Subject: Vertical crystal growth furnace

Hello,

We supply laboratories that grow semiconductor and detector crystals. They need a vertical crystal growth furnace with its own ampoule lift, power and controls. It melts a charge in a sealed quartz ampoule, then freezes it slowly from the bottom up. We expect to sell 12 a year and can spend $45,000 on parts and labour for each.

Ampoules are up to 60 mm across and 250 mm long. They stand on 6 or 8 mm ceramic rods and weigh up to 8 kg with rod and charge. They run in the alumina tubes that our customers stock, 80 mm outside and 72 mm inside, in room air. We need 1,050 °C, gradients from 2 to 15 °C/cm, and a temperature profile that can be set in steps of 30 mm or less over at least 500 mm.

The ampoule must travel 600 mm, within 1 mm of the tube's axis. Growth runs as slowly as 0.5 mm/h, in steps under 1 µm. A full stroke for loading may take 30 minutes.

A run lasts up to ten days, unattended. Overheating or a failed sensor must cut the heat. The ampoule must stay put without power, and we must be able to lower it after a heat trip. Profiles are set from a laboratory computer over a serial line.

The machine must pass upright through a door 1.0 m wide and 2.2 m high, occupy at most 1.0 by 1.3 m of floor, weigh under 300 kg and stand a 10° tilt. There is a 230 V, 32 A single-phase socket (blue IEC 60309) and a 120 V NEMA 5-15 outlet. Nobody may reach live parts, and surfaces within reach should stay below 70 °C.

Our builder is a general machinery firm with welding, machining and sheet metal shops. It buys castings, mouldings, extrusions, technical ceramics and electronics from outside.

Regards,
Helen Marsh

**Design reasoning**

**What has to move**

The melt freezes upward if the ampoule sinks through a gradient, or if the gradient climbs past it. I want both, so I need a heater in many short zones and a slow lift.

I could move the furnace past a still ampoule. But the furnace comes to about 67 kg and would trail every heater and sensor wire, while ampoule and carriage together are under 11 kg. So the furnace stands still. Hanging the ampoule from above would put the drive in the hot air that rises from the bore, and the operator would load at head height. I push from below instead.

That fixes the heights. The furnace hangs with its underside at 1,129 mm. At the lower stop the chuck's jaws end at about 391 mm, which leaves 736 mm under the lower retainer for ampoule and rod. A 250 mm ampoule on a 450 mm rod goes in, and at the top of the stroke it stands inside the heated length.

**Twenty-four small heaters**

Steps of 30 mm over 500 mm need at least 17 zones. I take 24 zones of 25.4 mm, 609.6 mm in all. The extra 110 mm lets the end zones make up for heat lost through the openings.

A terminal is 36 mm long and cannot repeat every 25.4 mm on one side. So each zone is the same piece, turned a quarter further than the one below. On any side the terminals then lie 101.6 mm apart.

Each element is nine turns of 1.1 mm FeCrAl wire at 53 mm radius, so 3 m. Hot, that is about 4.8 Ω; at 6.9 A it gives 225 W, or 2.2 W/cm² of wire surface. All 24 make 5.4 kW. Feeding each zone from 230 V would need 235 Ω, and 3 m of wire would then be only 0.16 mm thick, which will not last at this heat. I use one transformer with four 36 V windings, and one solid-state relay per zone. The transformer weighs 45 kg, but it replaces 24 small ones, which would cost more to buy and to wire; the cost aim decides it.

The wire lies loose in a grooved alumina former, which rests in a ceramic fibre ring. Wire embedded in moulded fibre needs a mould and cannot grow freely. At 288 zones a year, routed fibre board needs no tooling. If 24 rings were each 0.2 mm out the same way, the top would be 4.8 mm out and the probes would miss their holes. So each ring is 23 mm high and carries a 3 mm fibre paper gasket, squeezed to 2.4 mm, that takes up the error.

At 15 °C/cm the alumina tube's 955 mm² wall carries only about 10 W along itself (7 W/m K × 955 mm² × 1,500 K/m), so it hardly blurs the profile.

The fibre reaches 351 mm diameter. With 0.2 W/m K and 1,200 °C inside, about 0.7 kW comes through. Over the shell's 0.85 m² that puts the stainless steel near 100 °C, too hot to touch. Four perforated guards therefore stand 42 mm off the shell, over the terminals. Their holes are 4 mm. Alone they would leave four gaps about 96 mm wide, with the hot shell bare beside the thermocouple connectors. Eight slotted covers, held by the guards' own screws, reach in from both sides and leave 11 mm beside the connectors, too little for a 12 mm test finger.

**Half a millimetre an hour**

A plain lead screw would hold its load by friction, but the same friction makes it stick and jump at this speed. I choose a 16 × 5 ball screw and a size 20 profile rail. A stepper with 200 steps a turn, a 100:1 gearhead and a 1:1 belt moves 5 mm in 20,000 steps: 0.25 µm each. At 600 motor rpm the lift makes 0.5 mm/s.

The gear motor is 174 mm long. Only about 130 mm lies between the lift's head and the furnace, and less under its foot. So the motor hangs beside the column and drives by the belt.

A ball screw runs back under load. Ampoule and carriage, 106 N, turn it with 0.076 N m (106 N × 5 mm / 2π × 0.9). A drag brake of 0.25 N m on the screw itself holds them, even if the belt breaks.

The chuck stands 124 mm from the screw. In a jam, a friction hub on the motor slips at 2.1 N m. Less the brake's drag, that leaves 2,100 N, hence 260 N m on the guide block. I take a long block, which bears 350 N m.

The chuck's post stands on a plate whose screw holes allow 2 mm each way, so that it can be centred under the bore.

**One bay, one door**

A cabinet beside the base would make the machine 1.5 m wide. I hang it behind a mast, with the furnace and lift in front, and stand the console on the cabinet. Front and rear loads then partly balance.

Frame and mast are welded from 50 × 50 × 2.5 S235 tube. Cabinet and console alone, about 115 kg centred some 235 mm behind the mast, put about 133 N m into each upright. That is about 30 MPa, even if the bolt sleeves' holes are counted as empty; the steel yields at 235 MPa. The lift hangs on two arms forked over the left upright.

**Ten days alone**

Every zone has its own thermocouple. Four boards, six zones each, hold a trip loop closed only while they run and read sound values. A separate limit controller with its own probe sits in the same chain. Either one drops the contactor. The lift's 24 V does not pass the contactor, so the ampoule can be lowered after a trip. The console runs from the 120 V outlet, keeps measuring with the heat off, and talks to the computer by RS-485.

**Making and assembling twelve a year**

Nothing here earns a mould or a die. Sheet parts are laser-cut or punched, then folded or rolled; frame parts are sawn and welded, most lift parts sawn or milled from 6061, and fibre board parts routed. The formers and the process tube come from a ceramics supplier. Screw, rail, motor, chuck, relays, transformer and switches are bought.

The frame is welded and coated first. The equipped cabinet goes onto its hangers. The furnace is stacked on its lower plate, zone by zone down four tie rods, closed, and bolted between two angles. The upper angle and the hangers stand 1.4 mm aside until their loads are in. Then come the lift, built on the bench, and the console, and last the cables.

**Against the brief**

- Ampoule size and rods: met. A 60 mm ampoule has 6 mm all round; the chuck takes 1 to 10 mm.
- Payload: met; the lift is laid out for 10 kg. Ampoule and carriage load it with 106 N, and it is rated for 1,500 N.
- Tube: met, 80 × 72 mm, in a length of 678 mm.
- 1,050 °C and the gradients: to be tested. The heaters are laid out for 1,200 °C.
- Profile: met, 25.4 mm steps over 609.6 mm.
- Travel: met, 687 mm between hard stops and a few millimetres less between the limit switches.
- Within 1 mm of the axis: to be tested after centring.
- Slow feed: step size met at 0.25 µm; steadiness at 0.5 mm/h to be tested.
- Loading stroke: met, 23 minutes.
- Holding without power: met by the sum above. Trips and lowering after a trip: wired, to be tested once the boards are worked out.
- Serial line: wired to all four boards; setting profiles over it is to be tested. The boards are drawn bare, so their circuits and firmware, trip contacts included, have to be worked out first.
- Ten-day run: not shown; one of full length at 1,050 °C has to be tested.
- Door and floor: met. It is 870 mm wide over the belt cover and 1,925 mm high. The base is 1,090 mm deep, about 1,145 mm with the cable loops behind.
- Mass: estimated at 239 to 269 kg, to be weighed.
- Tilt: met on the estimated centre of mass, 834 mm up and 292 mm inside the nearest feet, so about 19°.
- Supply: met, 6.4 kW or 28 A of the socket's 32 A. The console's 25 W supply is a small load for the 120 V outlet.
- Live parts: behind screwed covers, to be tested.
- Below 70 °C: missed. The guards should stay near 60 °C, which must be tested, but the end plates have no guard, 26 mm of shell lies bare between each of them and the guards, and the covered gaps are open at their ends. Perforated covers must stand off both end plates and reach back to the guards, the lower one by no more than 25 mm: ampoule and rod take 700 of the 736 mm beneath. Their way round the plates' tails, the cable glands and the thermocouple leads has to be worked out. How warm all the covers get has to be tested, and so do the connectors and the edges of their steel rails, which are screwed to the shell and stand out between the covers. The tube's lower mouth has to stay open and will be hot, so the lower cover must carry a warning of it. The top of the bore plug's head, with only 72 mm of fibre between it and the heated length, will be hot too: the upper cover must span it and still let the plug out.
- Cost: not costed; parts and labour must be priced against the $45,000 before release. The single transformer, the identical zones and the lack of tooling serve it.

There are some other weak spots, and all of them stay open. The slip hub saves the lift, not the quartz: an ampoule driven against a stop breaks first, and hot glass and melt can then fall out below. A force switch under the chuck's post must stop the lift before that. It needs a sprung seat that keeps the post on the axis, which has to be worked out; its setting has to be tested. The stop button on the cabinet's top is seen from the right side, but hidden from straight ahead and from the left. A second one, in the same circuits, must go at the front left, in sight of whoever loads. Its holder and the way of its cable into the cabinet have to be worked out. Thermocouples wear out near 1,200 °C; how often to change them has to be worked out from life tests. Lifting the process tube out at the top needs 2.54 m of headroom; the buyer must still be asked whether the laboratories have it.

The model below doesn't have the end plates' covers, the force switch or the second stop button yet. I hold back its release until all three are drawn in, the boards are worked out and the cost is priced.

design.py (build123d, millimetres) builds the pieces and their assembly, and ends with product, the parts list, where each made piece names the folder of its shop programs. Its other words: bodies: what moves as one, the first standing still; joins: how the copies of a body hold; joints: a tree, each at 0 in the pose drawn; holds_by: the pair that keeps a setting, or hand, or load; stops: copies that meet at the end of a range; couples: gears, screws, belts and cables; followers: pushed along until they touch; cables: drawn only; order: each copy with the way it comes from, and how far; show: about six seconds of the product at work; carries: the load of its use; yearly: how many are made in a year; spec: the ratings, loads, sizes and flows of such a product; drives: what moves each axis; tools: tool points with their payload; unit: two parts of one bought reducer or screw. Part 1 of 9:

FILE: design.py
"""Vertical 24-zone crystal growth furnace with ampoule lift, power cabinet and control console."""
import math

from build123d import *
from build123d.topology import SkipClean


# ---------------------------------------------------------------- sizes: threads and standard parts
M3, M4, M5, M6, M8, M10, M12, M16, M20, M25, TAPPING = 3, 4, 5, 6, 8, 10, 12, 16, 20, 25, 4.2
PITCH = {M3: 0.5, M4: 0.7, M5: 0.8, M6: 1, M8: 1.25, M12: 1.75, M16: 1.5, M20: 1.5, M25: 1.5}
CLEAR = {M3: 3.4, M4: 4.5, M5: 5.5, M6: 6.6, M8: 9, M10: 11, M12: 12.2, M16: 16.2, M25: 25.2}  # holes for screws, lamps and glands
PILOT = 3.3  # for tapping screws
FLATS = {M4: 7, M5: 8, M6: 10, M8: 13, M10: 16, M12: 18}
HEX_HEADS = {M6: 4, M8: 5.3, M10: 6.4, M12: 7.5}
NUT_HEIGHTS, THIN_NUT_H = {M4: 3.2, M5: 4.7, M6: 5.2, M8: 6.8, M10: 8.4, M12: 10.8}, 6
NYLON_COLLARS = {M4: (6.6, 5), M10: (15, 11.4)}  # self-locking nuts: diameter of the collar, and whole height
PAN_HEADS = {M3: (5.6, 2.4), M4: (8, 3.1), TAPPING: (8, 3.5), M5: (9.5, 3.7)}  # diameter and height
CAP_HEADS = {M5: (8.5, 4), M6: (10, 5), M8: (13, 6)}  # diameter and key
DOME_D, DOME_H, DOME_RIM, DOME_FLAT, DOME_R, DOME_KEY, DOME_KEY_L = 10.5, 3.3, 0.5, 4.8, 6, 4, 2.2  # button head M6
SMALL_KEY, SUNK_KEY_L, SET_KEY_L, SET_SCREW_L, SET_SCREW_TIP = 2.5, 1.8, 3, 8, 0.6
WASHER_T, SMALL_WASHER_T, POST_WASHER_T = 2, 1.6, 3
WASHER, POST_WASHER, SLOT_WASHER, EARTH_WASHER = (10.5, 25), (6.4, 17), (6.4, 12), (5.3, 10)  # bore and diameter
PLUG_WASHER, PLUG_WASHER_T = (3.2, 9), 0.8  # DIN 9021 M3
CLINCH_SHANK, CLINCH_SHANK_L, CLINCH_D, CLINCH_H, STANDOFF_D = 6.4, 0.9, 8.7, 2, 4.2
RIVET_HOLE, RIVET_L, RIVET_HEAD, RIVET_HEAD_T, RIVET_NECK, RIVET_NECK_L = 6, 10, 9, 1, 4.7, 5.5  # rivet nut M4, without the collar that setting folds
STUD_FLANGE, STUD_FLANGE_T = 6.5, 1  # weld stud M5, ISO 13918
END_CHAMFER, SHEET_R, PLATE_CORNER_R = 0.5, 2, 4  # ends of rods and shafts, and corners of what the laser cuts

# ---------------------------------------------------------------- sizes: frame
TUBE, TUBE_WALL, TUBE_R = 50, 2.5, 4
BASE_W, BASE_L, BASE_H = 832, 1080, 305
MAST_W, MAST_H = 618, 1920
SIDE_X, END_Y, MAST_X = (BASE_W - TUBE) / 2, (BASE_L - TUBE) / 2, (MAST_W - TUBE) / 2
VENT = 4  # vent hole of each tube that welding closes
PLUG_RIB_ZS, PLUG_RIB_T, PLUG_RIB_GRIP = (-6, -10, -14), 1.2, 0.08  # ribs of the tube plugs, as the bore folds them; free, they are 2 wider
PLUG_CAP_H, PLUG_CAP_R, PLUG_DEPTH, PLUG_WALL = 5, 2, 17, 1.5
LEVEL_PLATE, LEVEL_T, LEVEL_Z, LEVEL_INSET, LEVEL_THREAD, LEVEL_BOLT = 115, 12, 13, 51, M12, 70
LEVEL_NOTCH = 8  # clears the corner weld
SPARE_HOLE, SPARE_ZS = 9, (637, 696, 1124, 1281, 1339)
ANGLE, ANGLE_T, ANGLE_L, ANGLE_GAUGE = 50, 6, 602, 29  # furnace angles; gauge: heel to bolt line
HANGER_T, HANGER_BOLT_Z, HANGER_SIDE_Y, HANGER_SIDE_PITCH = 4, 307, 57, 250
ANGLE_HOLE, ANGLE_PLAY = 13, 1.4  # under washers; angles and hangers stand so far aside until furnace and cabinet are in
ARM_L, ARM_ZS, ARM_BOLT_Y, ARM_BOLT_OUT = 230, (275, 623), -233, 12
ARM_SPACER_D, ARM_SPACER_BORE, ARM_SPACER_L = 18, 11, TUBE - 2 * TUBE_WALL  # pushed into the arm's open end, where it takes the pull of the bolt
LUG_T, ARM_LUG_L, ARM_LUG_H = 6, 100, 40  # welded over a shim, each pair passes the coated upright by 0.5 until its bolt draws it shut
SLEEVE_D, SLEEVE_BORE, SLEEVE_HOLE, SLEEVE_SINK = 20, 11, 20.1, 24  # welded in where a bolt crosses a tube, and dressed flush

# ---------------------------------------------------------------- sizes: furnace
AXIS_Y, FURNACE_Z = -208, 1495  # the bore's axis, and the middle of the heated length
ZONES, ZONE = 24, 25.4
HEATED = ZONES * ZONE
ZONE_ZS = [(k + 0.5) * ZONE - HEATED / 2 for k in range(ZONES)]
SHELL_R, SHELL_T, SHELL_H, SEAM_ANGLE = 187, 1.2, 722, 0.05
SHELL_GAP = 0.5  # the shell stands on the lower plate and ends so far under the upper one, which seats on the tie rods
SHELL_SCREW_Z, SHELL_SCREW_ASIDE = 15, 2  # each half is screwed at both ends, in its middle and so many degrees from its seams
CLEAT, CLEAT_L, CLEAT_R, CLEAT_HOLE_L = 10, 22, 180.7, 11  # square posts on the end plates take these screws
LEAD_SLOT = (16, 620, 4)  # openings for the lead rods
PLATE_R, PLATE_T, TAIL_W, TAIL_BOLT_X = 188, 5, 304, 125
FURNACE_H = SHELL_H + 2 * PLATE_T
BORE, RING_D, BACKING_D, RING_H, RING_LIP, RING_BOARD = 100, 200, 351, 23, 2, 25  # fibre rings, and the board from which they are faced
RING_TOP = RING_H - ZONE / 2  # on each zone a soft gasket of 3 is squeezed by a fifth; it takes up its rings' error and shrinkage, so that these don't add up
RING_SEAT, BACKING_BORE, RING_HOLE, RING_POCKET = 111, 200.2, 6, 26  # seats of former and ring, ways of the probes, and the pocket in which their tips face the winding
RING_BAY, RING_BAY_X, RING_SLIT, FILLER_H, FILLER_RS = 50, 41, 6, 14, (68, 175)  # room for the element's tails, the slit for its rods, and the strip that closes it
FORMER_D, FORMER_BORE, FORMER_H, GROOVE_D, GROOVE_W = 109, 98, 22.5, 104.8, 1.3  # hot, the wire lifts 0.5 off the floor of its groove and stays between the ribs
RUN_OUT_T, RUN_OUT_ANGLES = 0.6, ((-30, 60), (120, 210))  # where the rib runs out in the former's two ends, its feather edge is cut away
WIRE, COIL_R, COIL_TURNS, COIL_PITCH = 1.1, 53, 9, 2.2  # 3 m, 4.77 ohm hot, 225 W at 6.9 A, 2.2 W/cm2
TAIL_ANGLE, TAIL_BEND, LAP_L = 30, 3, 20  # each end leaves the former so early; its free length bends as coil and rod grow, and its tip is welded along the rod
LEAD_D, LEAD_L, LEAD_R, LEAD_Z = 3, 139, 68, COIL_TURNS * COIL_PITCH / 2
DISC_T, DISC_BORE, DISC_RECESS = (SHELL_H - HEATED) / 2, 110.5, 141
ADAPTER_D, ADAPTER_BORE, ADAPTER_FLANGE, ADAPTER_FLANGE_T = 110, 81, 140, 15
FUNNEL_L, FUNNEL_ANGLE = 14, 30  # the adapter's mouth leads the ampoule into the tube
BUNG_D, BUNG_L, BUNG_CHAMFER, BUNG_HEAD, BUNG_HEAD_T = 71, 60, 3, 106, 12  # the bore plug stops the chimney draught
LINER_D, LINER_BORE, LINER_L, LINER_SEAT = 80, 72, 678, 20  # furnace tube 80; it stands on the fibre lip of its adapter, with 14 of room to grow
RETAINER_D, RETAINER_BORE, RETAINER_T, RETAINER_PCD = 180, 116, 2, 162  # 22 of fibre lie between it and the bore
ROD_D, ROD_R, ROD_HOLE_L, ROD_ASIDE = 12, 174, 16, 8  # tie rods, so many degrees beside the thermocouples; their ends can take eye bolts M6 to lift the furnace
ROD_NOTCH = 13  # keys rings, gaskets and discs to the tie rods
GUARD_R, GUARD_T, GUARD_H, GUARD_ARC, GUARD_BEND, GUARD_EDGE_R = 230, 1.2, 670, 66, 1.5, 188
PERF_D, PERF_PITCH, PERF_STEP, PERF_ROWS, PERF_COLUMNS = 4, 6.35, 5.5, 92, 40
GUARD_SCREW_ANGLES = (-24.5, 0, 24.5)
GAP_COVER_ARC, GAP_LIP_R, GAP_NOTCH = (22, 43.2), 224, (151, 20)  # close the gaps between the guards up to the connectors; one is notched for the limit controller's plug
GAP_SLOT, GAP_SLOT_ANGLE, GAP_SLOT_STEPS, GAP_SLOTS = (44, 4), 37, (8, 50), (3, 12)
RIB_T, RIB_W, RIB_SCREW_ANGLE, RIB_GRIP, RIB_NOTCH, RIB_GLAND, RIB_GLAND_R = 15, 201, 12, 20, 10, M20, 205
RIB_Z = (GUARD_H - RIB_T) / 2
RIB_HOLE_L, RIB_NOTCH_R, STRIP_NOTCH = 11, 0.5, (10, 34.2, 2)
STRIP_W, STRIP_T, STRIP_TONGUE, STRIP_L = 44, 4, 30, 668
BEAD_D, BEAD_BORE, BEAD_L, BEAD_HOLE = 8, 3.3, 15, 8.5  # insulates a lead rod from shell and strip
SHELL_STUD_ANGLE, SHELL_STUD_Z = 20, -302  # an earth stud behind each guard
TERMINAL_W, TERMINAL_L, TERMINAL_H, TERMINAL_R, TERMINAL_GRIP, TERMINAL_WELL = 20, 36, 18, 2, 12, 9
TERMINAL_MOUTH, CLAMP_WELL, CLAMP_WELL_L, CLAMP_HEAD, CLAMP_HEAD_H, CLAMP_SLOT = 2.5, 7, 4, 5.5, 2, 0.8  # its wires' ways and clamp screws
RAIL_R, RAIL_T, RAIL_H, RAIL_FOOT, RAIL_FOOT_ANGLE, RAIL_SCREW_ZS = 240, 1.5, 654, 25, 5, (-316, 0, 316)
RAIL_SLOT_R, RAIL_SLOT_L, RAIL_SLOT_W = 216, 32, 3.5
RAIL_HANDS = {45: 1, 135: -1, 225: -1, 315: 1}  # each rail's angle, and the side of its thermocouples on which it stands
PROBE_D, PROBE_HOLE, PROBE_TIP_R, PROBE_GRIP = 3, 6, 62, 7  # the tip stands 7.5 off the former's ribs, and 5.5 when hot; the plug grips the sheath's other end
PROBE_COLLAR, PROBE_COLLAR_L = 7.5, 5  # swaged on the sheath; it seats on the shell and sets the probe's depth
PLUG_R, PLUG_L, SOCKET_L, PLUG_W, PLUG_T = 207, 22, 26, 16, 8  # miniature flat-pin thermocouple connector
PLUG_CHAMFER, SOCKET_WELL_X, SOCKET_WELL = 2.5, 16, (4, 1.5)
PIN_L, PIN_EDGES, PIN_T, PIN_GRIP = 12, (2.7, 5.2), 0.8, 0.06  # its blades, and how far they spread the socket's springs
LIMIT_ZONE = 11  # beside its probe the limit controller has one of its own
GROMMET_HOLE = 24  # way of the rear heater cable through the end plate

# ---------------------------------------------------------------- sizes: lift
COLUMN_W, COLUMN_D, COLUMN_WALL, COLUMN_R, COLUMN_FACE = 152, 51, 6, 3, -203
SEAT_W, SEAT_DEPTH = 22, 1  # milled bed of the rail, which bears on its front shoulder
COLUMN_BACK, SEAT_X = COLUMN_FACE - COLUMN_D, COLUMN_FACE - SEAT_DEPTH
CHANNEL_H, CHANNEL_WEB, CHANNEL_TIP, CHANNEL_ROOT, CHANNEL_FILLET = 50, 8, 5, 11, 6
FOOT_Z, FOOT_XS, FOOT_HOLE, FOOT_HOLE_XS, FOOT_HOLE_DROP, EARTH_SCREW_XY = 118, (-282, -80), 9, (-260, -104), 33, (-269, -260)
HEAD_Z, HEAD_XS, HEAD_WEB = 994, (-450, -74), 7.5  # its web is faced below
CAP_L, CAP_T, CAP_HOLES, CAP_DOWEL_Y = 76, 10, (22, 88), 56
DOWEL_D, DOWEL_L, DOWEL_SEAT, DOWEL_HOLE_L, DOWEL_PRESS, DOWEL_SLIP = 5, 16, 9, 11, 4.98, 5.03  # pin m6, its seat in the press fit, and the two reamers
COLUMN_H = HEAD_Z - CAP_T - FOOT_Z
COVER_XS, COVER_ZS, COVER_T, COVER_SCREW_XS, COVER_SCREW_Z = (-454, -70), (998, 1047.5), 1.5, (-402, -122), 1023
COVER_HOLE, COVER_HOLE_Y, CORNER_GAP = 4, 52, 0.4
PAD_L, PAD_W, PAD_T, PAD_X = 186, 150, 6, -166
STRAP_W, STRAP_T, STRAP_ZS, STRAP_SCREW_ZS, STRAP_SCREW_Y, STRAP_LUG_W = 54, 5, (300, 680), (320, 457, 666), 19, 46
SCREW_X, SCREW_D, SCREW_LEAD, SCREW_WAY, SHELF_WAY = -124, 16, 5, 24, 20
BALL_TRACK, BALL_CIRCLE = 3.3, 16.6  # the groove for balls of 1/8 inch, and the circle of their centres
JOURNAL, JOURNAL_L, JOURNAL_THREAD, DRIVE_END, DRIVE_END_L, TAIL_END_L = 12, 34, 16, 10, 20, 11
BEARING_D, BEARING_W = 28, 8  # a 6001 floats below, two 7001 back to back take the thrust above
BEARING_PILOT, BEARING_NIP = 2, 0.3  # the pair is located in a seat bored in the head; its housing stays clear, so that the bolts clamp the outer rings
BEARING_SEAT = 2 * BEARING_W - BEARING_PILOT - BEARING_NIP
DEEP_RINGS, ANGULAR_RINGS = (17.1, 17.7), (17.9, 18.5)  # where their inner rings end and the outer ones, with the seals, begin
CIRCLIP_D, CIRCLIP_T, CIRCLIP_GAP, CIRCLIP_GROOVE, CIRCLIP_GROOVE_W = 16, 1, 24, 11.5, 1.1  # DIN 471
WAVE_D, WAVE_BORE, WAVE_T, WAVE_H = 27.6, 23, 0.3, 1.4  # spring under the floating bearing, 3.4 high when free
HOUSING_L, HOUSING_W, HOUSING_H, HOUSING_BOLT_Y, BORE_CHAMFER = 92, 42, 19, 36, 0.5
THREAD_ZS = (FOOT_Z - CHANNEL_WEB - BEARING_SEAT + WAVE_H + BEARING_W, HEAD_Z + BEARING_PILOT - 2 * BEARING_W)
THREAD_L = THREAD_ZS[1] - THREAD_ZS[0]
SPACER_D, SPACER_BORE, SPACER_L = 16.5, 12.1, 5.5  # two thin nuts, jammed together, press it on the inner rings
DUST_CAP_D, DUST_CAP_H, DUST_CAP_BORE, DUST_CAP_SPIGOT, DUST_CAP_SPIGOT_L = 28, 7, 17, 24.06, 5  # keeps grit from the lower bearing
NUT_D, NUT_L, NUT_HOLES = 28, 50, (36, 36)
NUT_FLANGE, NUT_FLANGE_T, NUT_HUB, NUT_HUB_L, NUT_FLATS = 64, 8, 38, 12, 35
RETURN_D, RETURN_XS, RETURN_SPAN, RETURN_BEND, RETURN_Z, RETURN_TILT = 4.5, (9, 17), 22, 5, -37, -55  # the tube that takes the balls back
BELT_PITCH, BELT_TEETH, BELT_W, BELT_BACK, BELT_LAND = 3, 200, 15, 0.8, 0.38
BELT_TOOTH = ((0.35, 1.15), (0.65, 0.94), (0.88, 0.55), (1.1, 0))
PULLEY_TEETH, PULLEY_D, PULLEY_FLANGE, PULLEY_RIM, PULLEY_FACE, PULLEY_HUB, PULLEY_HUB_L = 40, 37.44, 42, 1.2, 16.3, 28, 7.5
PULLEY_GROOVE, PULLEY_GROOVE_R = ((0.3, 1), (-1.28, 0.92), (-1.28, -0.92), (0.3, -1)), 0.88  # HTD 3M
PULLEY_Z, PULLEY_H, SHAFT_FLAT = THREAD_ZS[1] + JOURNAL_L, PULLEY_HUB_L + PULLEY_FACE + 2 * PULLEY_RIM, 0.5
# The motor's pulley is clamped between the two linings of a slip hub, by a disc spring and a nut
SLIP_SLEEVE, SLIP_D, SLIP_FOOT, SLIP_SCREW_Z, SLIP_FLANGE_T, SLIP_LAYER, SLIP_NUT = 26, 40, -10, -6, 2.5, 1.5, (5, 36)
SLIP_SPRING_T, SLIP_SPRING_H = 0.6, 0.9
SLIP_LINING_ZS, SLIP_PLATE_Z = (PULLEY_HUB_L - SLIP_LAYER, PULLEY_H), PULLEY_HUB_L - 2 * SLIP_LAYER
SLIP_SPRING_Z = SLIP_PLATE_Z - SLIP_SPRING_H
# A friction brake under the foot drags on the screw's lower end at all times; its discs float on the hub
BRAKE_D, BRAKE_L, BRAKE_EARS, BRAKE_EAR_T, BRAKE_SCREW_Y, BRAKE_HOLE_L, BRAKE_SPIGOT_L = 36, 15, (59, 12), 3, 24, 11, 1.5
BRAKE_SLEEVE, BRAKE_COLLAR, BRAKE_COLLAR_ZS, BRAKE_END_L, BRAKE_FLAT_L = 16, 24, (16, 24), 28, 10
BELT_SPAN = (BELT_TEETH - PULLEY_TEETH) * BELT_PITCH / 2
MOTOR_X = SCREW_X - BELT_SPAN
PULLEY_SLOT = (PULLEY_FLANGE + 18, PULLEY_FLANGE + 6)
MOTOR_SQUARE, MOTOR_HOLES, MOTOR_PILOT, MOTOR_FLANGE_T = 86, 69.6, 73, 11  # NEMA 34 face
MOTOR_SHAFT, MOTOR_SHAFT_L = 16, 40
MOTOR_CORNER_R, MOTOR_PILOT_H, MOTOR_JOURNAL_L, MOTOR_FLAT_L, RUNNING_PLAY = 7, 2, 25, 25, 0.1
GEARHEAD_D, GEARHEAD_L, MOTOR_D, MOTOR_L, MOTOR_CHAMFER, END_BELLS, SEAM_DEPTH = 85, 76, 89, 98, 2.5, (18, 14), 0.8
EAR_FLANGE, EAR_W, EAR_T, EAR_GAP, EAR_SCREW, EAR_SCREW_H = 88, 13, 8, 0.5, 8, 5  # where motor and gearhead are screwed together
BOOT_D, BOOT_L, BOOT_Z, BOOT_ANGLE = 9, 14, 8, 78
MOTOR_PLATE_L, MOTOR_PLATE_W, MOTOR_PLATE_T, MOTOR_SEAT, MOTOR_SLOT_L, MOTOR_SLOT_X, MOTOR_SLOT_Y = 110, 140, 6, 73.1, 15, 40, 56
GUIDE_L, GUIDE_Z, GUIDE_W, GUIDE_H, GUIDE_WAIST, GUIDE_PITCH, GUIDE_SINK = 830, 547, 20, 17.5, 14.6, 60, 8.5  # profile rail 20
GUIDE_TRACK_ZS, GUIDE_CHAMFER, GUIDE_HOLE, GUIDE_WELL = (8, 10, 12, 14), 1, 6, 9.5
GUIDE_HOLES, STOP_Z = 13, 397.5  # beyond the holes for its screws, the rail has one at each end for a stop
GUIDE_ZS = [GUIDE_Z + z for z in (-STOP_Z, *[GUIDE_PITCH * (k - GUIDE_HOLES // 2) for k in range(GUIDE_HOLES)], STOP_Z)]
NUT_BAR_W, NUT_BAR_T, NUT_BAR_L, NUT_BAR_SCREW_Z = 20, 8, 820, 330  # gives the rail's screws a steel thread
SUNK_HEAD, SUNK_DEPTH = 9, 0.3  # its two countersunk screws lie under the rail
BLOCK_H, BLOCK_L, BLOCK_STEEL, BLOCK_W, BLOCK_BODY, BLOCK_FLANGE, BLOCK_GAP, BLOCK_HOLES = 30, 92.2, 65.2, 63, 42, 10, 4.6, (40, 53)  # long flanged block 20
WIPER_W, WIPER_H, BLOCK_PLAY = 41, 29, 0.05
PORT_THREAD_L, PORT_BORE, PORT_L = 7.5, 3, 14  # grease ways in block and nut
NIPPLE_FLATS, NIPPLE_H, NIPPLE_KNEE, NIPPLE_THREAD_L, NIPPLE_BORE = 9, 8, 4.5, 5.5, 2.5  # DIN 71412 B
NIPPLE_PROFILE = ((0, 0), (3, 0), (3, 5), (2.45, 6.4), (2.45, 7.8), (3.25, 8.8), (3.25, 9.9), (1.6, 12.5), (0, 12.5))
STOP_D, STOP_H, STOP_SPIGOT, STOP_SPIGOT_L, STOP_CHAMFER = 16, 10, 9.4, 8, 0.5  # the spigot bears in the rail's counterbore
CARRIAGE_Z, CARRIAGE_W, CARRIAGE_H, CARRIAGE_T = 251, 120, 76, 15
CARRIAGE_X = SEAT_X + BLOCK_H
SHELF_Z, SHELF_T, SHELF_STEP_X, SHELF_END_X, TONGUE_T = 245, 20, -77, -25, 10
# Four screws M8 of class 8.8, sunk into the carriage plate's back and tightened to 20 N m, press the shelf on with 60 kN
SHELF_SCREW_YS, SHELF_SINK, SHELF_SINK_L, SHELF_HOLE_L, SHELF_DOWEL_Y = (30, 48), 15, 8.5, 23, 12
POST_PLATE_XS, POST_PLATE_T, POST_SCREW_X, POST_SCREW_Y, POST_SCREW_HOLE = (-75, 28), 12, -52, 29, 10
POST_SPARE_HOLE, POST_SPARE_Y = 4.5, 31
POST_D, POST_Z, POST_L, POST_HEAD, POST_HEAD_H, POST_RELIEF, POST_CHAMFER = 12, 191, 188, 19, 7, (9.4, 4), 0.5  # M12; reliefs as diameter and width
CHUCK_THREAD, CHUCK_PITCH, CHUCK_THREAD_L, CHUCK_RELIEF, CHUCK_CHAMFER = 9.525, 1.058, 12, (8, 2.5), 0.8  # chuck mount 3/8-24
CHUCK_L, CHUCK_MOUNT_L, CHUCK_BORE, CHUCK_BORE_L, JAW_T = 54, 14, 10.5, 24, 3
CHUCK_PROFILE = ((10, 0), (14, 5), (14, 22), (12.5, 23), (12.5, 25), (13, 25), (13, 28), (11.5, 29), (11.5, 48), (7, CHUCK_L))
JAW_PROFILE = ((1.5, 40), (6, 40), (6, CHUCK_L), (3.5, 59), (1.5, 59))
TRAVEL = (GUIDE_ZS[0] + (STOP_D + BLOCK_L) / 2 - CARRIAGE_Z, GUIDE_ZS[-1] - (STOP_D + BLOCK_L) / 2 - CARRIAGE_Z)
SWITCH_L, SWITCH_H, SWITCH_T, SWITCH_R, SWITCH_HOLE, SWITCH_HOLES = 27.8, 15.9, 10.3, 1, 3.1, (22.2, 10.3)  # V3 microswitch
TAB_L, TAB_W, TAB_T, COMMON_TAB_X, CLOSED_TAB_Y, OPEN_TAB_Y = 8, 4.8, 0.5, -9, 4.5, -1.5  # its push-on terminals
PLUNGER_XY, PLUNGER_D, PLUNGER_L, PLUNGER_WELL = (6.3, 10.85), 3, 4, (4, 6)
LEVER_EAR, LEVER_PIN_D, LEVER_PIN_L, LEVER_PLAY, LEVER_W, LEVER_T, LEVER_LIFT = (3, 2.2, 2.4), 1.4, 8.1, 0.2, 4.4, 0.5, 0.4
ROLLER_D, ROLLER_W, ROLLER_Y, ROLLER_PIN, ROLLER_PIN_L, ROLLER_FORK = 4.8, 3.2, 3.6, 1.6, 5, (3, 3.4)
LEVER_PIN, LEVER_L, LEVER_TILT, LEVER_SWING = (-11.5, 8.2), 25, 6.9, 6.8
SWITCH_X, SWITCH_Y, SWITCH_REACH = -158, -52, 15.2  # at each stop the carriage has pressed the roller in by 2
SWITCH_ZS = [CARRIAGE_Z + end + way * (CARRIAGE_H / 2 + SWITCH_REACH) for end, way in zip(TRAVEL, (-1, 1))]
BRACKET_T, BRACKET_H, BRACKET_GAP, BRACKET_XS, BRACKET_SCREW_XS = 3, 22, 0.5, (-234, -142), (-227, -214)
BRACKET_SLOT_L = 7.5  # under the screws' heads; sets the switching point by 1.5 each way
CLIP_T, CLIP_W, CLIP_D, CLIP_REACH, CLIP_X, CLIP_ZS = 1.4, 12, 8, 12, -246, (348, 861)
SPLICE_SKIRT, SPLICE_TIP, SPLICE_BORE, SPLICE_L = 7, 4.5, 3.6, 18
MAST_CLIP_D, MAST_CLIP_REACH, MAST_CLIP_Y, MAST_CLIP_ZS, RIGHT_CLIP_Z = 24, 20, 12, (678, 1001), 1015

# ---------------------------------------------------------------- sizes: power cabinet and console
CAB_W, CAB_D, CAB_H, CAB_Y, CAB_Z = 670, 374, 680, 275, 662
CAB_FRONT, CAB_REAR, CAB_FLOOR, CAB_TOP = CAB_Y - CAB_D / 2, CAB_Y + CAB_D / 2, CAB_Z - CAB_H / 2, CAB_Z + CAB_H / 2
END_LEG, LONG_LEG, LEG_T = 60, 50, 6
CORNER, CORNER_L, CORNER_SCREWS, CORNER_TIE, CORNER_HOLE_L = 36, 80, (12, 30), 72, 12  # corner blocks
SLING_GAUGE, SLING_HOLE_L = 30, 18  # they take eye bolts M8, DIN 580, while the cabinet is hoisted
PANEL_T, FRONT_T, PANEL_BORDER, PANEL_GAUGE, PANEL_PITCH = 2, 3, 38, 48, 106
KEYHOLE_D, KEYHOLE_DROP = 11, 12  # the rear panel hangs on its two top screws until it is lifted off
AIR_SLOT_L, AIR_SLOT_W, AIR_SLOT_STEPS, OUTLET_XY, OUTLET_SLOTS, INLET_STEP, INLET_SLOTS = 90, 5, (110, 12), (90, 200), (3, 12), 8, 14
TRANSFORMER_XZ, TRANSFORMER_HOLES, TRANSFORMER_FOOT, TRANSFORMER_H = (59, 546), (212, 179), 4, 236
TRANSFORMER_BASE, CORE, CORE_H, WINDING, WINDING_ZS, CHEEK, CHEEK_T = (250, 215, 5), (240, 120), 204, (156, 200, 30), (46, 162), (160, 206, 30), 2  # EI 240
YOKE_CLAMP, YOKE_H, YOKE_BOLT, YOKE_BOLT_L, YOKE_BOLT_X = (240, 128), 36, 14, 140, 70
EYE_XS, EYE_YS, EYE_H, EYE_HOLE, EYE_HOLE_Y = (83, 89), (60, 105), 40, 22, 85  # its lifting eyes
TAP_BOARD, TAP_PITCH, TAP_WELL, TAP_WELL_L = (200, 40), 18, 9, 6  # its terminals
SINK_X, SINK_ZS, SINK_HOLES = -212, (586, 850), 107
SINK_W, SINK_L, SINK_BASE, FIN_H, FIN_T, FINS, SINK_HOLE_L, RELAY_HOLE_L = 290, 150, 12, 50, 3.5, 20, 13, 10.5  # each sheds 100 W at full power
RELAY_L, RELAY_W, RELAY_H, RELAY_BASE, RELAY_HOLES, RELAY_STEP, RELAY_ROW = 60, 45, 23, 3, 47.6, 47.5, 36
RELAY_POLES, RELAY_WELL, RELAY_PAD_H, RELAY_TERMINAL_H = (48.6, 25.4), 15, 16, 19
RELAY_R, RELAY_NOTCH, RELAY_POCKET, RELAY_PAD, RELAY_SCREW_HEAD, RELAY_THREAD_L = 2, (11.5, 10), (12, 11), (10, 9), 7, 8
BUS_X, BUS_W, BUS_T, BUS_FINGER = -39, 14, 2, 9  # copper comb on a row's line terminals, fed in its middle with 41 A
TRAY_W, TRAY_H, TRAY_D, TRAY_T, TRAY_Y, TRAY_SCREW_XS, TRAY_SCREW_Y = 520, 270, 26, 2, 382, (-220, 0, 220), 397  # gear tray behind the rear panel
STAY_LEGS, STAY_T, STAY_L, STAY_Z, STAY_SCREW_X = (100, 50), 6, 24, 480, 248  # two angles brace it against the rear posts, and earth these
HAT_W, HAT_WEB, HAT_H, HAT_T, HAT_CATCH = 35, 27, 7.5, 1, 0.7  # top-hat rail EN 60715, and the hooks of what sits on it
HAT_L, DUCT_L, GEAR_SCREW_XS = 490, 460, (-175, 0, 175)  # rail and ducts
TRAY_WAY_XS, TRAY_WAY, DUCT_WAY = (215, 140, 60, -60, -140, -215), 16, 21  # cables come through tray and lower duct here
DUCT_W, DUCT_H, DUCT_T, DUCT_Y, DUCT_SLOT, DUCT_PITCH, DUCT_SILL = 40, 58, 1.5, 95, 8, 20, 12
DUCT_CATCH, DUCT_CATCH_ZS, DUCT_LIP_T = 0.5, (53, 55), 1  # the groove in which its cover catches
# Gear on the rail as width, height, depth of the shoulders, and height and depth of the front
BRANCH, ZONE_FUSE, SPLITTER, RAIL_STOP = (17.8, 85, 44, 45, 62), (8.2, 64, 36, 30, 46), (27, 66, 40, 36, 50), (8, 45, 24, 20, 32)
FEED_THROUGH, TRIP_RELAY, TRIP_MOUTH_HS = (5.2, 48, 32, 20, 39), (6, 90, 40, 30, 56), (24, 34)  # the relay has its contact above and its coil below
HOOK_H, HOOK_LEAD_IN, BRANCH_LEVER, BRANCH_LEVER_Y, FUSE_GRIP = 4, 0.5, (12, 6, 6), 5, (5, 19, 12)
WIDE_MOUTH, MOUTH, NARROW_MOUTH, SCREW_WELL_L = 8, 5, 3.6, 4
MOUTH_H, MOUTH_DEPTH, SPLITTER_WAYS = 30, 8, [(x, h) for h in (22, 34) for x in (-8, 0, 8)]  # where its wires go in
# Units behind the front panel: the places (x, z) of each copy, and its holes with metal threads.
PANEL_UNITS = {
    "Contactor": ([(130, 866)], [(0, -52), (0, 52)]),
    "Mains terminal block": ([(11, 919)], [(0, 17 * (k - 1.5)) for k in range(4)]),
    "Fuse holder": ([(-41, 849), (17, 849)], [(0, -11), (0, 11)]),
    "Control supply": ([(21, 756)], [(43.5 * a, 24 * b) for a in (-1, 1) for b in (-1, 1)]),
}
CONTACTOR, CONTACTOR_HEAD, CONTACTOR_STEP, POLE_MOUTH_H, COIL_MOUTH_H = (55, 114, 91), (55, 68, 130), 17, 60, 110
POLE_MOUTH, COIL_MOUTH, UNIT_THREAD_L = 9, 6, 9
MAINS_BLOCK, FUSE_BASE, FUSE_CARRIER, WIRE_WELL, POST_H = (48, 62, 40), (18, 62, 36), (18, 42, 56), 6, 5
MAINS_POSTS, FUSE_POSTS = (12, 20, 24), (0, 26, 31)  # steps and height of their terminals, which lie too deep for a finger
TRANSFORMER_EARTH, EARTH_POST_D = (-60, -92, 12), 10  # earth post on the transformer's foot
CONTROL_SUPPLY, LOGIC_SUPPLY = (129, 97, 30, 7), (78, 51, 28, 5)  # length, width, height and terminals
SUPPLY_LEDGE, SUPPLY_PITCH, SUPPLY_POST, SUPPLY_POST_H = 14, 9.5, 6.5, 3
EARTH_STUD_L, EARTH_WASHER_T = 16, 0.6
# The earth studs in floor, switch, front, rear, top and drive panel, and the angles of their lugs
EARTH_SPOTS = ((230, 25, 90), (-12, -209, 0), (264, -130, 90), (-250, -190, 90), (-100, 70, -90), (20, -230, 180))
# Ring terminals for 1.5, 6 and 16 mm2 as hole, width and thickness of the palm, reach, and diameter and length of the barrel
CORE_LUG, EARTH_LUG, BUS_LUG = (5.3, 9, 0.8, 12, 3.5, 5), (5.3, 9.5, 1.7, 18, 5.5, 8), (6.4, 12, 2, 24, 7.5, 11)
LIMITER_YZ, LIMITER_L, LIMITER_CASE, LIMITER_CUT = (262, 820), 84, 44.4, 45  # 1/16 DIN cut-out
LIMITER_BEZEL, LIMITER_BEZEL_H, DISPLAY, DISPLAY_Y, KEY, KEY_STEP, KEY_Y = (48, 48, 2), 11, (40, 26, 0.5), 7, (7, 6, 0.8), 10, -15
LIMITER_FRAME, LIMITER_FRAME_T, LIMITER_WINDOW, PAWL_W, PAWL_L, PAWL_T, PAWL_TOOTH, PAWL_CATCH, LIMITER_POST_H = 54, 3, 44.6, 12, 14, 1, 2, 0.5, 2
LIMITER_POSTS = [(x, y) for x in (-15, 15) for y in (15, 5, -5, -15)]  # in pairs: supply, limit contact, alarm contact, thermocouple
BREAKER_YZ, BREAKER_L, BREAKER_HOLES, BREAKER_POSTS, BREAKER_THROW, BREAKER_PIVOT = (300, 698), 52, (19, 52), (19, 44), 50, -5
BREAKER_CASE, BREAKER_NOSE, BREAKER_NOSE_H, BREAKER_CUT, BREAKER_POST, BREAKER_POST_H = (38, 64), (32, 30), 1, (33, 31), 9, 4
SHROUD_H, SHROUD_T, SHROUD_Z = 10, 1.5, BREAKER_POST_H - PANEL_T - BREAKER_L  # covers its studs, two of which stay live when it is off
SHROUD_CATCH, SHROUD_CATCH_W, SHROUD_CATCH_ZS = 0.5, 12, (SHROUD_Z + 6, SHROUD_Z + 8)
HANDLE_W, HANDLE_L, HANDLE_T, HANDLE_R, HANDLE_GAP, HANDLE_HUB, HANDLE_PIN, HANDLE_WELL = 26, 26, 6, 2.5, 12, 16, 3, (26.2, 20, 15)  # two levers and their tie bar
LAMP_L, LAMP_BEZEL, LAMP_BEZEL_H, LENS_D, LENS_H, LAMP_YZS = 24, 16, 1.5, 12, 3, ((262, 778), (310, 524), (310, 498))
LENS_RIM, LENS_RIM_ZS = 14, (0.5, 1)  # the bezel is rolled over the lens's rim
PANEL_CLIP_YZ = (302, 558)  # the screw over the lamps holds a clip for their wires
RATING_YZ, RATING_SIZE = (269, 900), (106, 56, 0.8)
DRIVE_YZ, DRIVE_W, DRIVE_H, DRIVE_D, DRIVE_HOLES, DRIVE_FOOT = (225, 465), 104, 100, 108, (114, 88), 3
DRIVE_FOOT_W, DRIVE_FOOT_R, DRIVE_SLOTS, DRIVE_SLOT_STEP, DRIVE_SLOT = 126, 3, 13, 7.5, (5, 24)  # its foot, and the slots between its fins
DRIVE_END_HOLES, DRIVE_END_ZS = 90, (18, 48, 78)  # screws of its end plates
DRIVE_PITCH, DRIVE_STRIP, DRIVE_POLES, DRIVE_MOUTH, DRIVE_WELL, DRIVE_WELL_Z = 5.08, (16, 12), 16, (3, 6), (3.5, 3), -4
DRIVE_INPUT_POLES, DRIVE_INPUT_CUT = 6, (36, 24, 3)  # supply and signals reach it through the panel
FAN_T, GRILLE_T, DRIVE_FAN, DRIVE_FAN_HOLES, DRIVE_FAN_OUT = 25, 2, 80, 71.5, 64
FAN_R, FAN_WALL, FAN_STRUT_W, FAN_STRUT_H, FAN_AXLE, FAN_AXLE_L, FAN_BOSS, FAN_BOSS_L, FAN_THREAD_L = 5, 2, 4, 3, 8, 15, 9, 13, 11
FAN_HUB, BLADE_CIRCLE, BLADE_L = 0.4, 0.64, 0.27  # as shares of the fan's size
BLADES, BLADE_W, BLADE_T, BLADE_Z, BLADE_ANGLE, ROTOR_H = 7, 18, 1.2, 13.5, 40, 24
GRILLE_STEP, GRILLE_WIRE, GRILLE_SPOKE, GRILLE_EYE = 6, 1.6, 3, 8
CAB_FAN, CAB_FAN_HOLES, CAB_FAN_XY = 120, 105, (-210, 245)  # on the floor panel; it blows up through the fins of both heat sinks
FLOOR_GLAND_Y, FLOOR_GLAND_XS, LIMIT_GLAND_X, MAINS_GLAND_XY = 165, (-200, -160, 160, 200), 240, (120, 340)
SIGNAL_GLAND_XY = (226, 230)  # the signal cable leaves the top panel beside the console
# Emergency stop for a 22.3 hole, IEC 60947-5-1, upright in the top panel, over the panel with breaker and lamps
BUTTON_XY, BUTTON_HOLE, BUTTON_THREAD, BUTTON_BEZEL, BUTTON_BEZEL_H, BUTTON_NECK = (256, 175), 22.3, 22, 29.5, 11, 16
MUSHROOM_D, MUSHROOM_STEM, MUSHROOM_ZS, BUTTON_STROKE, BUTTON_BLOCK, BUTTON_POSTS = 40, 16, (15, 27, 32), 4, (30, 40, 32), (18, 26)
BUTTON_THREAD_L, BUTTON_SLEEVE, BUTTON_BARB, BUTTON_BARB_L, BUTTON_SEAT, BUTTON_NUT, MUSHROOM_BEVEL = 10, 20, 0.4, 2, 5, (5, 27), 4
SADDLE, SADDLE_T, SADDLE_BORE, SADDLE_H, SADDLE_STEM, SADDLE_W, SADDLE_SLIT = (25, 20, 2), 2, 16, 16, 6, 8, 1  # holds wires off a sheet
TIE_W, TIE_T, TIE_HEAD, TIE_BORE, HARNESS_TIE_BORE = 3.6, 1, (4.5, 5, 5.6), 6.2, 17  # ties of the thermocouple leads, and of the 230 V harness and the hanks
CONSOLE_W, CONSOLE_D, CONSOLE_H, CONSOLE_T, CONSOLE_X, CONSOLE_Y = 483, 318, 292, 1.5, -34, 281
CONSOLE_INSET, CONSOLE_LIP, CONSOLE_SCREW_Y, CONSOLE_SCREW_Z = 6, 36, 106, 24
CONSOLE_RETURN, CONSOLE_FRONT_SCREW_XS, CONSOLE_FRONT_GAUGE = 18, (-170, 0, 170), 11  # folds that stiffen its front and rear walls
CONSOLE_VENT_Z, CONSOLE_VENTS, CONSOLE_VENT_W = 222, (3, 4), 4
FOOT_D, FOOT_SOLE, FOOT_H, FOOT_WEB, FOOT_BORE, FOOT_WELL, CONSOLE_FEET = 30, 26, 15, 6, 5.3, 12, (430, 252)
CORD_GLAND_XZ = (-201, 53)
LOOM_GLAND_XZS, SAMPLE_GLAND_XZ = ((-110, 26), (-62, 26)), (205, 45)
# The signal cable plugs into the console's rear wall: D-sub 37, IEC 60807-3, with a side-entry hood
SUB_XZ, SUB_HOLES, SUB_CUT, SUB_FLANGE, SUB_FLANGE_T, SUB_SHELL, SUB_SHELL_H, SUB_BACK = (160, 110), 63.5, (56.5, 11, 2), (69.4, 12.5, 1), 4, (54.8, 7.9, 2), 6, 10
SUB_POST, SUB_POST_H, SUB_POST_L, SUB_POST_HOLE_L, SUB_SKIRT_T = 5, 5, 6, 4, 0.5
SUB_EARS, SUB_EAR_T, SUB_HOOD, SUB_HOOD_H, SUB_BOSS, SUB_BOSS_L, SUB_BOSS_Z = (70, 16, 2), 3, (54, 16, 3), 30, 14, 16, 26
SERIAL_XZ, SERIAL_PINS, CONSOLE_STUD_XY = (60, 70), 7.6, (-170, 132)  # socket GX16 for the computer, and the earth stud
# Weld studs that bond the floor panel to the mast, and the console's chassis to its front and hood
FLOOR_BOND_XY, MAST_BOND_Z, CHASSIS_BOND_XY, FRONT_BOND_XZ, HOOD_BOND_YZ = (-245, 150), 245, (-185, -95), (-120, 60), (-112, 90)
SERIAL_ZS, SERIAL_BORE, SERIAL_FLANGE, SERIAL_FLANGE_T, SERIAL_PIN, SERIAL_PIN_ZS, SERIAL_NUT = (-9, 10), 13.2, 19, 2.5, 1.5, (-13.5, 8), (2.5, 18)
ROCKER_XZ, ROCKER_CUT, ROCKER_DEPTH, ROCKER_TILT, ROCKER_TABS, ROCKER_TAB_L = (-201, 110), (19.2, 22), 12.5, 10, (7, 11), 7.5
ROCKER_BEZEL, ROCKER_BEZEL_H, ROCKER_CASE, ROCKER_WELL, ROCKER_TAB_T = (21, 24, 1), 2, (18.9, 21.7), (16.9, 20.3, 6.6), 0.8
WEDGE_CATCH, WEDGE_L, WEDGE_W, ROCKER_PIN, ROCKER_PIN_L, ROCKER_PIN_Z, ROCKER_W = 0.5, 8, 10, 1.2, 21.1, 1, 20
ROCKER_PROFILE = ((0, 1.3), (7.8, 2.7), (8, -2), (-8, -2), (-7.8, 2.7))
BOARD_W, BOARD_L, BOARD_T, BOARD_R, BOARD_STEP, BOARD_Y, STANDOFF = 100, 160, 1.6, 2, 110, 20, 8
BOARD_HOLE, BOARD_HOLES = 3.2, ((-45, -75), (-45, 75), (45, -75), (45, 75), (0, -58), (0, 49))
# A board's screw terminals as (x, y, poles, pitch): supply, relays, trip contact, lift and serial bus in front, seven thermocouples behind
BOARD_PORTS = {"supply": (-35, -74, 2, 5.08), "relays": (-15, -75, 7, 3.5), "trip": (3, -75, 2, 3.5), "lift": (16, -75, 4, 3.5), "bus": (31, -75, 3, 3.5),
    **{k: (11.5 * (k - 3), 74, 2, 5.08) for k in range(7)}}
LOGIC_SUPPLY_Y, LOGIC_SUPPLY_HOLES = -105, ((-27.5, 0), (27.5, 0))

# ---------------------------------------------------------------- sizes: cables and their fittings
MAINS_CABLE, HEATER_CABLE, LOOM, CORD, MOTOR_CABLE, THIN_LEAD, LIMIT_CABLE = 16, 10, 12, 8, 5, 4, 3.5
GLAND_THREAD_L, GLAND_H, GLAND_WALL, GLAND_BODY_H, GLAND_CAP_ZS, GLAND_DOME = 8, 23, 2, 5, (8, 17), 2.5
GLAND_NUTS = {M12: (5, 17), M16: (5, 22), M25: (6, 32)}  # height and flats
GROMMET_BORE, GROMMET_RIM, GROMMET_BARB, GROMMET_NOSE = 12, 2, 0.8, (1, 3)
CONNECTOR_L, CONNECTOR_BODY, CONNECTOR_CORE, CONNECTOR_SEAM, CONNECTOR_WEB = 72, (20, 34, 3), (18, 32, 2), 1, 8
CONNECTOR_CLAMP_L, CONNECTOR_NECK, CLAMP_BAR, CLAMP_SCREW_Y, CLAMP_SCREW_ZS = 10, 13, (5, 26, 8), 9.8, (-6, 5)
LATCH_L, LATCH_W, LATCH_T, LATCH_LIFT = 40, 9, 0.8, 3
MAINS_PLUG_D, GRIP_R, GRIP_RIBS, GRIP_RIB, GRIP_ZS = 70, 27, 12, (3, 4), (10, 33)
MAINS_PIN, MAINS_EARTH_PIN, MAINS_PIN_R, MAINS_PIN_ZS, MAINS_KEY = 6, 8, 12.5, (126, 162), ((-32, -27), (-2.5, 2.5), (158, 168))  # IEC 60309, 32 A, 2P+E, 6 h
MAINS_PLUG_PROFILE = ((0, 0), (20, 0), (GRIP_R, 8), (GRIP_R, 34), (24, 36), (30, 42), (31, 108), (MAINS_PLUG_D / 2, 110), (MAINS_PLUG_D / 2, 122), (28.5, 122),
    (28.5, 168), (25, 168), (25, MAINS_PIN_ZS[0]), (0, MAINS_PIN_ZS[0]))
CORD_PLUG_L, CORD_SEAT, PRONG_XS, PRONG_W, PRONG_L, EARTH_PRONG, EARTH_PRONG_L, EARTH_PRONG_Y = 48, 40, (5.6, 7.1), 6.4, 16, 4.8, 19, -8.7  # NEMA 5-15

CORD_PLUG_PROFILE = ((0, CORD_SEAT), (CORD / 2, CORD_SEAT), (CORD / 2, 0), (7, 0), (9, 14), (16, 20), (16, CORD_PLUG_L), (0, CORD_PLUG_L))

UP, DOWN, LEFT, RIGHT, FRONT, REAR = (0, 0, 1), (0, 0, -1), (-1, 0, 0), (1, 0, 0), (0, -1, 0), (0, 1, 0)
LOW, HIGH = (Align.CENTER, Align.CENTER, Align.MIN), (Align.CENTER, Align.CENTER, Align.MAX)
BOTH = (-1, 1)
FLIP = Rot(180, 0, 0)


# ---------------------------------------------------------------- places
def seat(point, way, across=None):
    """A place whose z axis points along way: a screw's head bears here, and its shank runs the other way."""
    return Plane(origin=point, x_dir=across, z_dir=way).location


def raised(places, height):
    return [place * Pos(0, 0, height) for place in places]


def behind(places, grip):
    """The places of nuts, on the far side of the grip."""
    return [place * Pos(0, 0, -grip) * FLIP for place in places]


def corners(size):
    return [(a * size[0] / 2, b * size[1] / 2) for a in BOTH for b in BOTH]


def evenly(count, step):
    return [(k - (count - 1) / 2) * step for k in range(count)]


def post(sizes, a, b):
    """A terminal of a unit, so many steps from its middle."""
    return Pos(a * sizes[0], b * sizes[1], sizes[2])


def mains_mouth(side, pole):
    """The floor of a wire's way into the mains terminal block."""
    return post(MAINS_POSTS, side, pole) * seat((0, 0, 0), (side, 0, 0))


def supply_posts(size):
    length, _, height, poles = size
    return [Pos((length - SUPPLY_LEDGE) / 2, y, height / 2 + SUPPLY_POST_H) for y in evenly(poles, SUPPLY_PITCH)]


def strip_posts(poles):
    return [Pos(x, 0, DRIVE_STRIP[1]) for x in evenly(poles, DRIVE_PITCH)]


def barrel(place, lug):
    """The floor of a ring terminal's barrel, facing its wire."""
    _, _, _, reach, d, length = lug
    return place * seat((reach - length, 0, d / 2 + 0.1), RIGHT)


def mouth(gear, end, x=0, height=MOUTH_H):
    """The floor of a wire's way into a piece of gear, from above (1) or below (-1)."""
    return seat((x, end * (gear[1] / 2 - MOUTH_DEPTH), height), (0, end, 0))


def relay_terminal(end, pole, height=RELAY_TERMINAL_H):
    """end: -1 the load, 1 the control side; pole: -1 line or plus, 1 the switched one."""
    return Pos(end * RELAY_POLES[0] / 2, pole * RELAY_POLES[1] / 2, height)


def radial(angle, r, z):
    """A place on the furnace that faces outward."""
    return FURNACE_AT * Rot(0, 0, angle) * seat((r, 0, z), RIGHT, REAR)


# Frame
UPRIGHT_AT = [Pos(s * MAST_X, 0, TUBE) for s in BOTH]
SIDE_TUBE_XZS = [(s * SIDE_X, z) for z in (TUBE / 2, BASE_H - TUBE / 2) for s in BOTH]
SIDE_TUBE_AT = [seat((x, -BASE_L / 2, z), REAR, RIGHT) for x, z in SIDE_TUBE_XZS]
CROSS_TUBE_AT = [seat((TUBE - BASE_W / 2, y, TUBE / 2), RIGHT, DOWN) for y in (0, -END_Y, END_Y)]
CROSSBAR_AT = seat((TUBE - MAST_W / 2, 0, MAST_H - TUBE / 2), RIGHT, DOWN)
TUBE_PLUG_AT = [seat((x, s * BASE_L / 2, z), (0, s, 0), RIGHT) for x, z in SIDE_TUBE_XZS for s in BOTH] + raised(UPRIGHT_AT, MAST_H - TUBE)
BASE_CORNERS = ((-1, -1), (1, -1), (1, 1), (-1, 1))
BASE_POST_AT = [seat((a * SIDE_X, b * END_Y, TUBE), UP, REAR) for a, b in BASE_CORNERS]
LEVEL_AT = [Pos(a * (SIDE_X - TUBE / 2), b * (END_Y - TUBE / 2), LEVEL_Z) * Rot(0, 0, 90 * k) for k, (a, b) in enumerate(BASE_CORNERS)]
JACK_BOLTS = [place * Pos(LEVEL_INSET, LEVEL_INSET, LEVEL_BOLT - LEVEL_Z) for place in LEVEL_AT]
JACK_NUTS = [place * Pos(LEVEL_INSET, LEVEL_INSET, LEVEL_T) for place in LEVEL_AT]
ANGLE_AT = [seat((0, TUBE / 2, FURNACE_Z + s * FURNACE_H / 2), (s, 0, 0), REAR) for s in BOTH]
ANGLE_BOLTS = [seat((a * MAST_X, TUBE / 2 + ANGLE_T, FURNACE_Z + s * (FURNACE_H / 2 + ANGLE_GAUGE)), REAR) for s in BOTH for a in BOTH]
MAST_HANGER_AT = [seat((s * MAST_W / 2, TUBE / 2, CAB_Z), (0, 0, s), REAR) for s in BOTH]
CAB_HANGER_AT = [seat((s * (MAST_W / 2 - HANGER_T), CAB_FRONT - FRONT_T, CAB_Z), (0, 0, -s), FRONT) for s in BOTH]
HANGER_BOLTS = [seat((a * MAST_X, TUBE / 2 + HANGER_T, CAB_Z + s * HANGER_BOLT_Z), REAR) for a in BOTH for s in BOTH]
HANGER_SIDE_BOLTS = [seat((s * MAST_W / 2, HANGER_SIDE_Y, CAB_Z + k * HANGER_SIDE_PITCH), (s, 0, 0)) for s in BOTH for k in (-1, 0, 1)]
ARM_AT = [seat((-MAST_X, -TUBE / 2, z), FRONT, RIGHT) for z in ARM_ZS]
ARM_LUG_AT = [seat((s * TUBE / 2 - MAST_X, 0, z), (s, 0, 0), FRONT) for z in ARM_ZS for s in BOTH]  # each arm forks over the upright
ARM_BOLTS = raised(ARM_LUG_AT[1:3], LUG_T)
LIFT_BOLTS = [seat((-MAST_X - ARM_BOLT_OUT, ARM_BOLT_Y, z + TUBE / 2 + LUG_T), UP, REAR) for z in ARM_ZS]
ARM_SPACER_AT = raised(LIFT_BOLTS, TUBE_WALL - TUBE - LUG_T)
ANGLE_WASHERS = ANGLE_BOLTS + HANGER_BOLTS
MAST_BOLTS = raised(ANGLE_WASHERS, WASHER_T) + ARM_BOLTS
MAST_WASHERS = behind(ANGLE_BOLTS, ANGLE_T + TUBE) + behind(HANGER_BOLTS, HANGER_T + TUBE) + behind(ARM_BOLTS, TUBE + 2 * LUG_T)
LIFT_WASHERS = behind(LIFT_BOLTS, LUG_T + TUBE)
SLEEVE_AT = MAST_WASHERS[:-2] + ARM_LUG_AT[::2]
MAST_NUTS, LIFT_NUTS = raised(MAST_WASHERS, WASHER_T), raised(LIFT_WASHERS, WASHER_T)
HANGER_NUTS = behind(HANGER_SIDE_BOLTS, 2 * HANGER_T)
MAST_CLIP_AT = raised([*[seat((-MAST_W / 2, MAST_CLIP_Y, z), LEFT, FRONT) for z in MAST_CLIP_ZS], seat((MAST_W / 2, MAST_CLIP_Y, RIGHT_CLIP_Z), RIGHT, DOWN)], RIVET_HEAD_T)
MAST_CLIP_NUTS = [place * Pos(MAST_CLIP_REACH, 0, -RIVET_HEAD_T) for place in MAST_CLIP_AT]
MAST_CLIP_SCREWS = [place * Pos(MAST_CLIP_REACH, 0, 2 * CLIP_T) for place in MAST_CLIP_AT]

# Furnace: each zone is turned a quarter further than the one below it
FURNACE_AT = Pos(0, AXIS_Y, FURNACE_Z)
QUARTERS = (0, 90, 180, 270)
ENDS = [FURNACE_AT, FURNACE_AT * FLIP]
PLATE_AT = raised([FURNACE_AT, FURNACE_AT * Rot(0, 180, 0)], -FURNACE_H / 2)
CLEAT_AT = [plate * Rot(0, 0, seam + a) * Pos(CLEAT_R, 0, PLATE_T) for plate in PLATE_AT for seam in QUARTERS[::2] for a in (-SHELL_SCREW_ASIDE, SHELL_SCREW_ASIDE, 90)]
CLEAT_SCREWS = behind(CLEAT_AT, PLATE_T - SUNK_DEPTH)
SHELL_SCREWS = [place * seat((SHELL_R - CLEAT_R, 0, SHELL_SCREW_Z), RIGHT) for place in CLEAT_AT]
ZONE_AT = [FURNACE_AT * Pos(0, 0, z) * Rot(0, 0, 90 * k) for k, z in enumerate(ZONE_ZS)]
LEAD_AT = [place * seat((LEAD_R, 0, s * LEAD_Z), RIGHT) for place in ZONE_AT for s in BOTH]
FILLER_AT = [place * seat((sum(FILLER_RS) / 2, RING_SLIT / 2, 0), FRONT, RIGHT) for place in ZONE_AT]
BEAD_AT = raised(LEAD_AT, BACKING_D / 2 - LEAD_R)
GUARD_AT = [FURNACE_AT * Rot(0, 0, a) for a in QUARTERS]
ROD_AT = [FURNACE_AT * Rot(0, 0, a - hand * ROD_ASIDE) * Pos(ROD_R, 0, 0) for a, hand in RAIL_HANDS.items()]
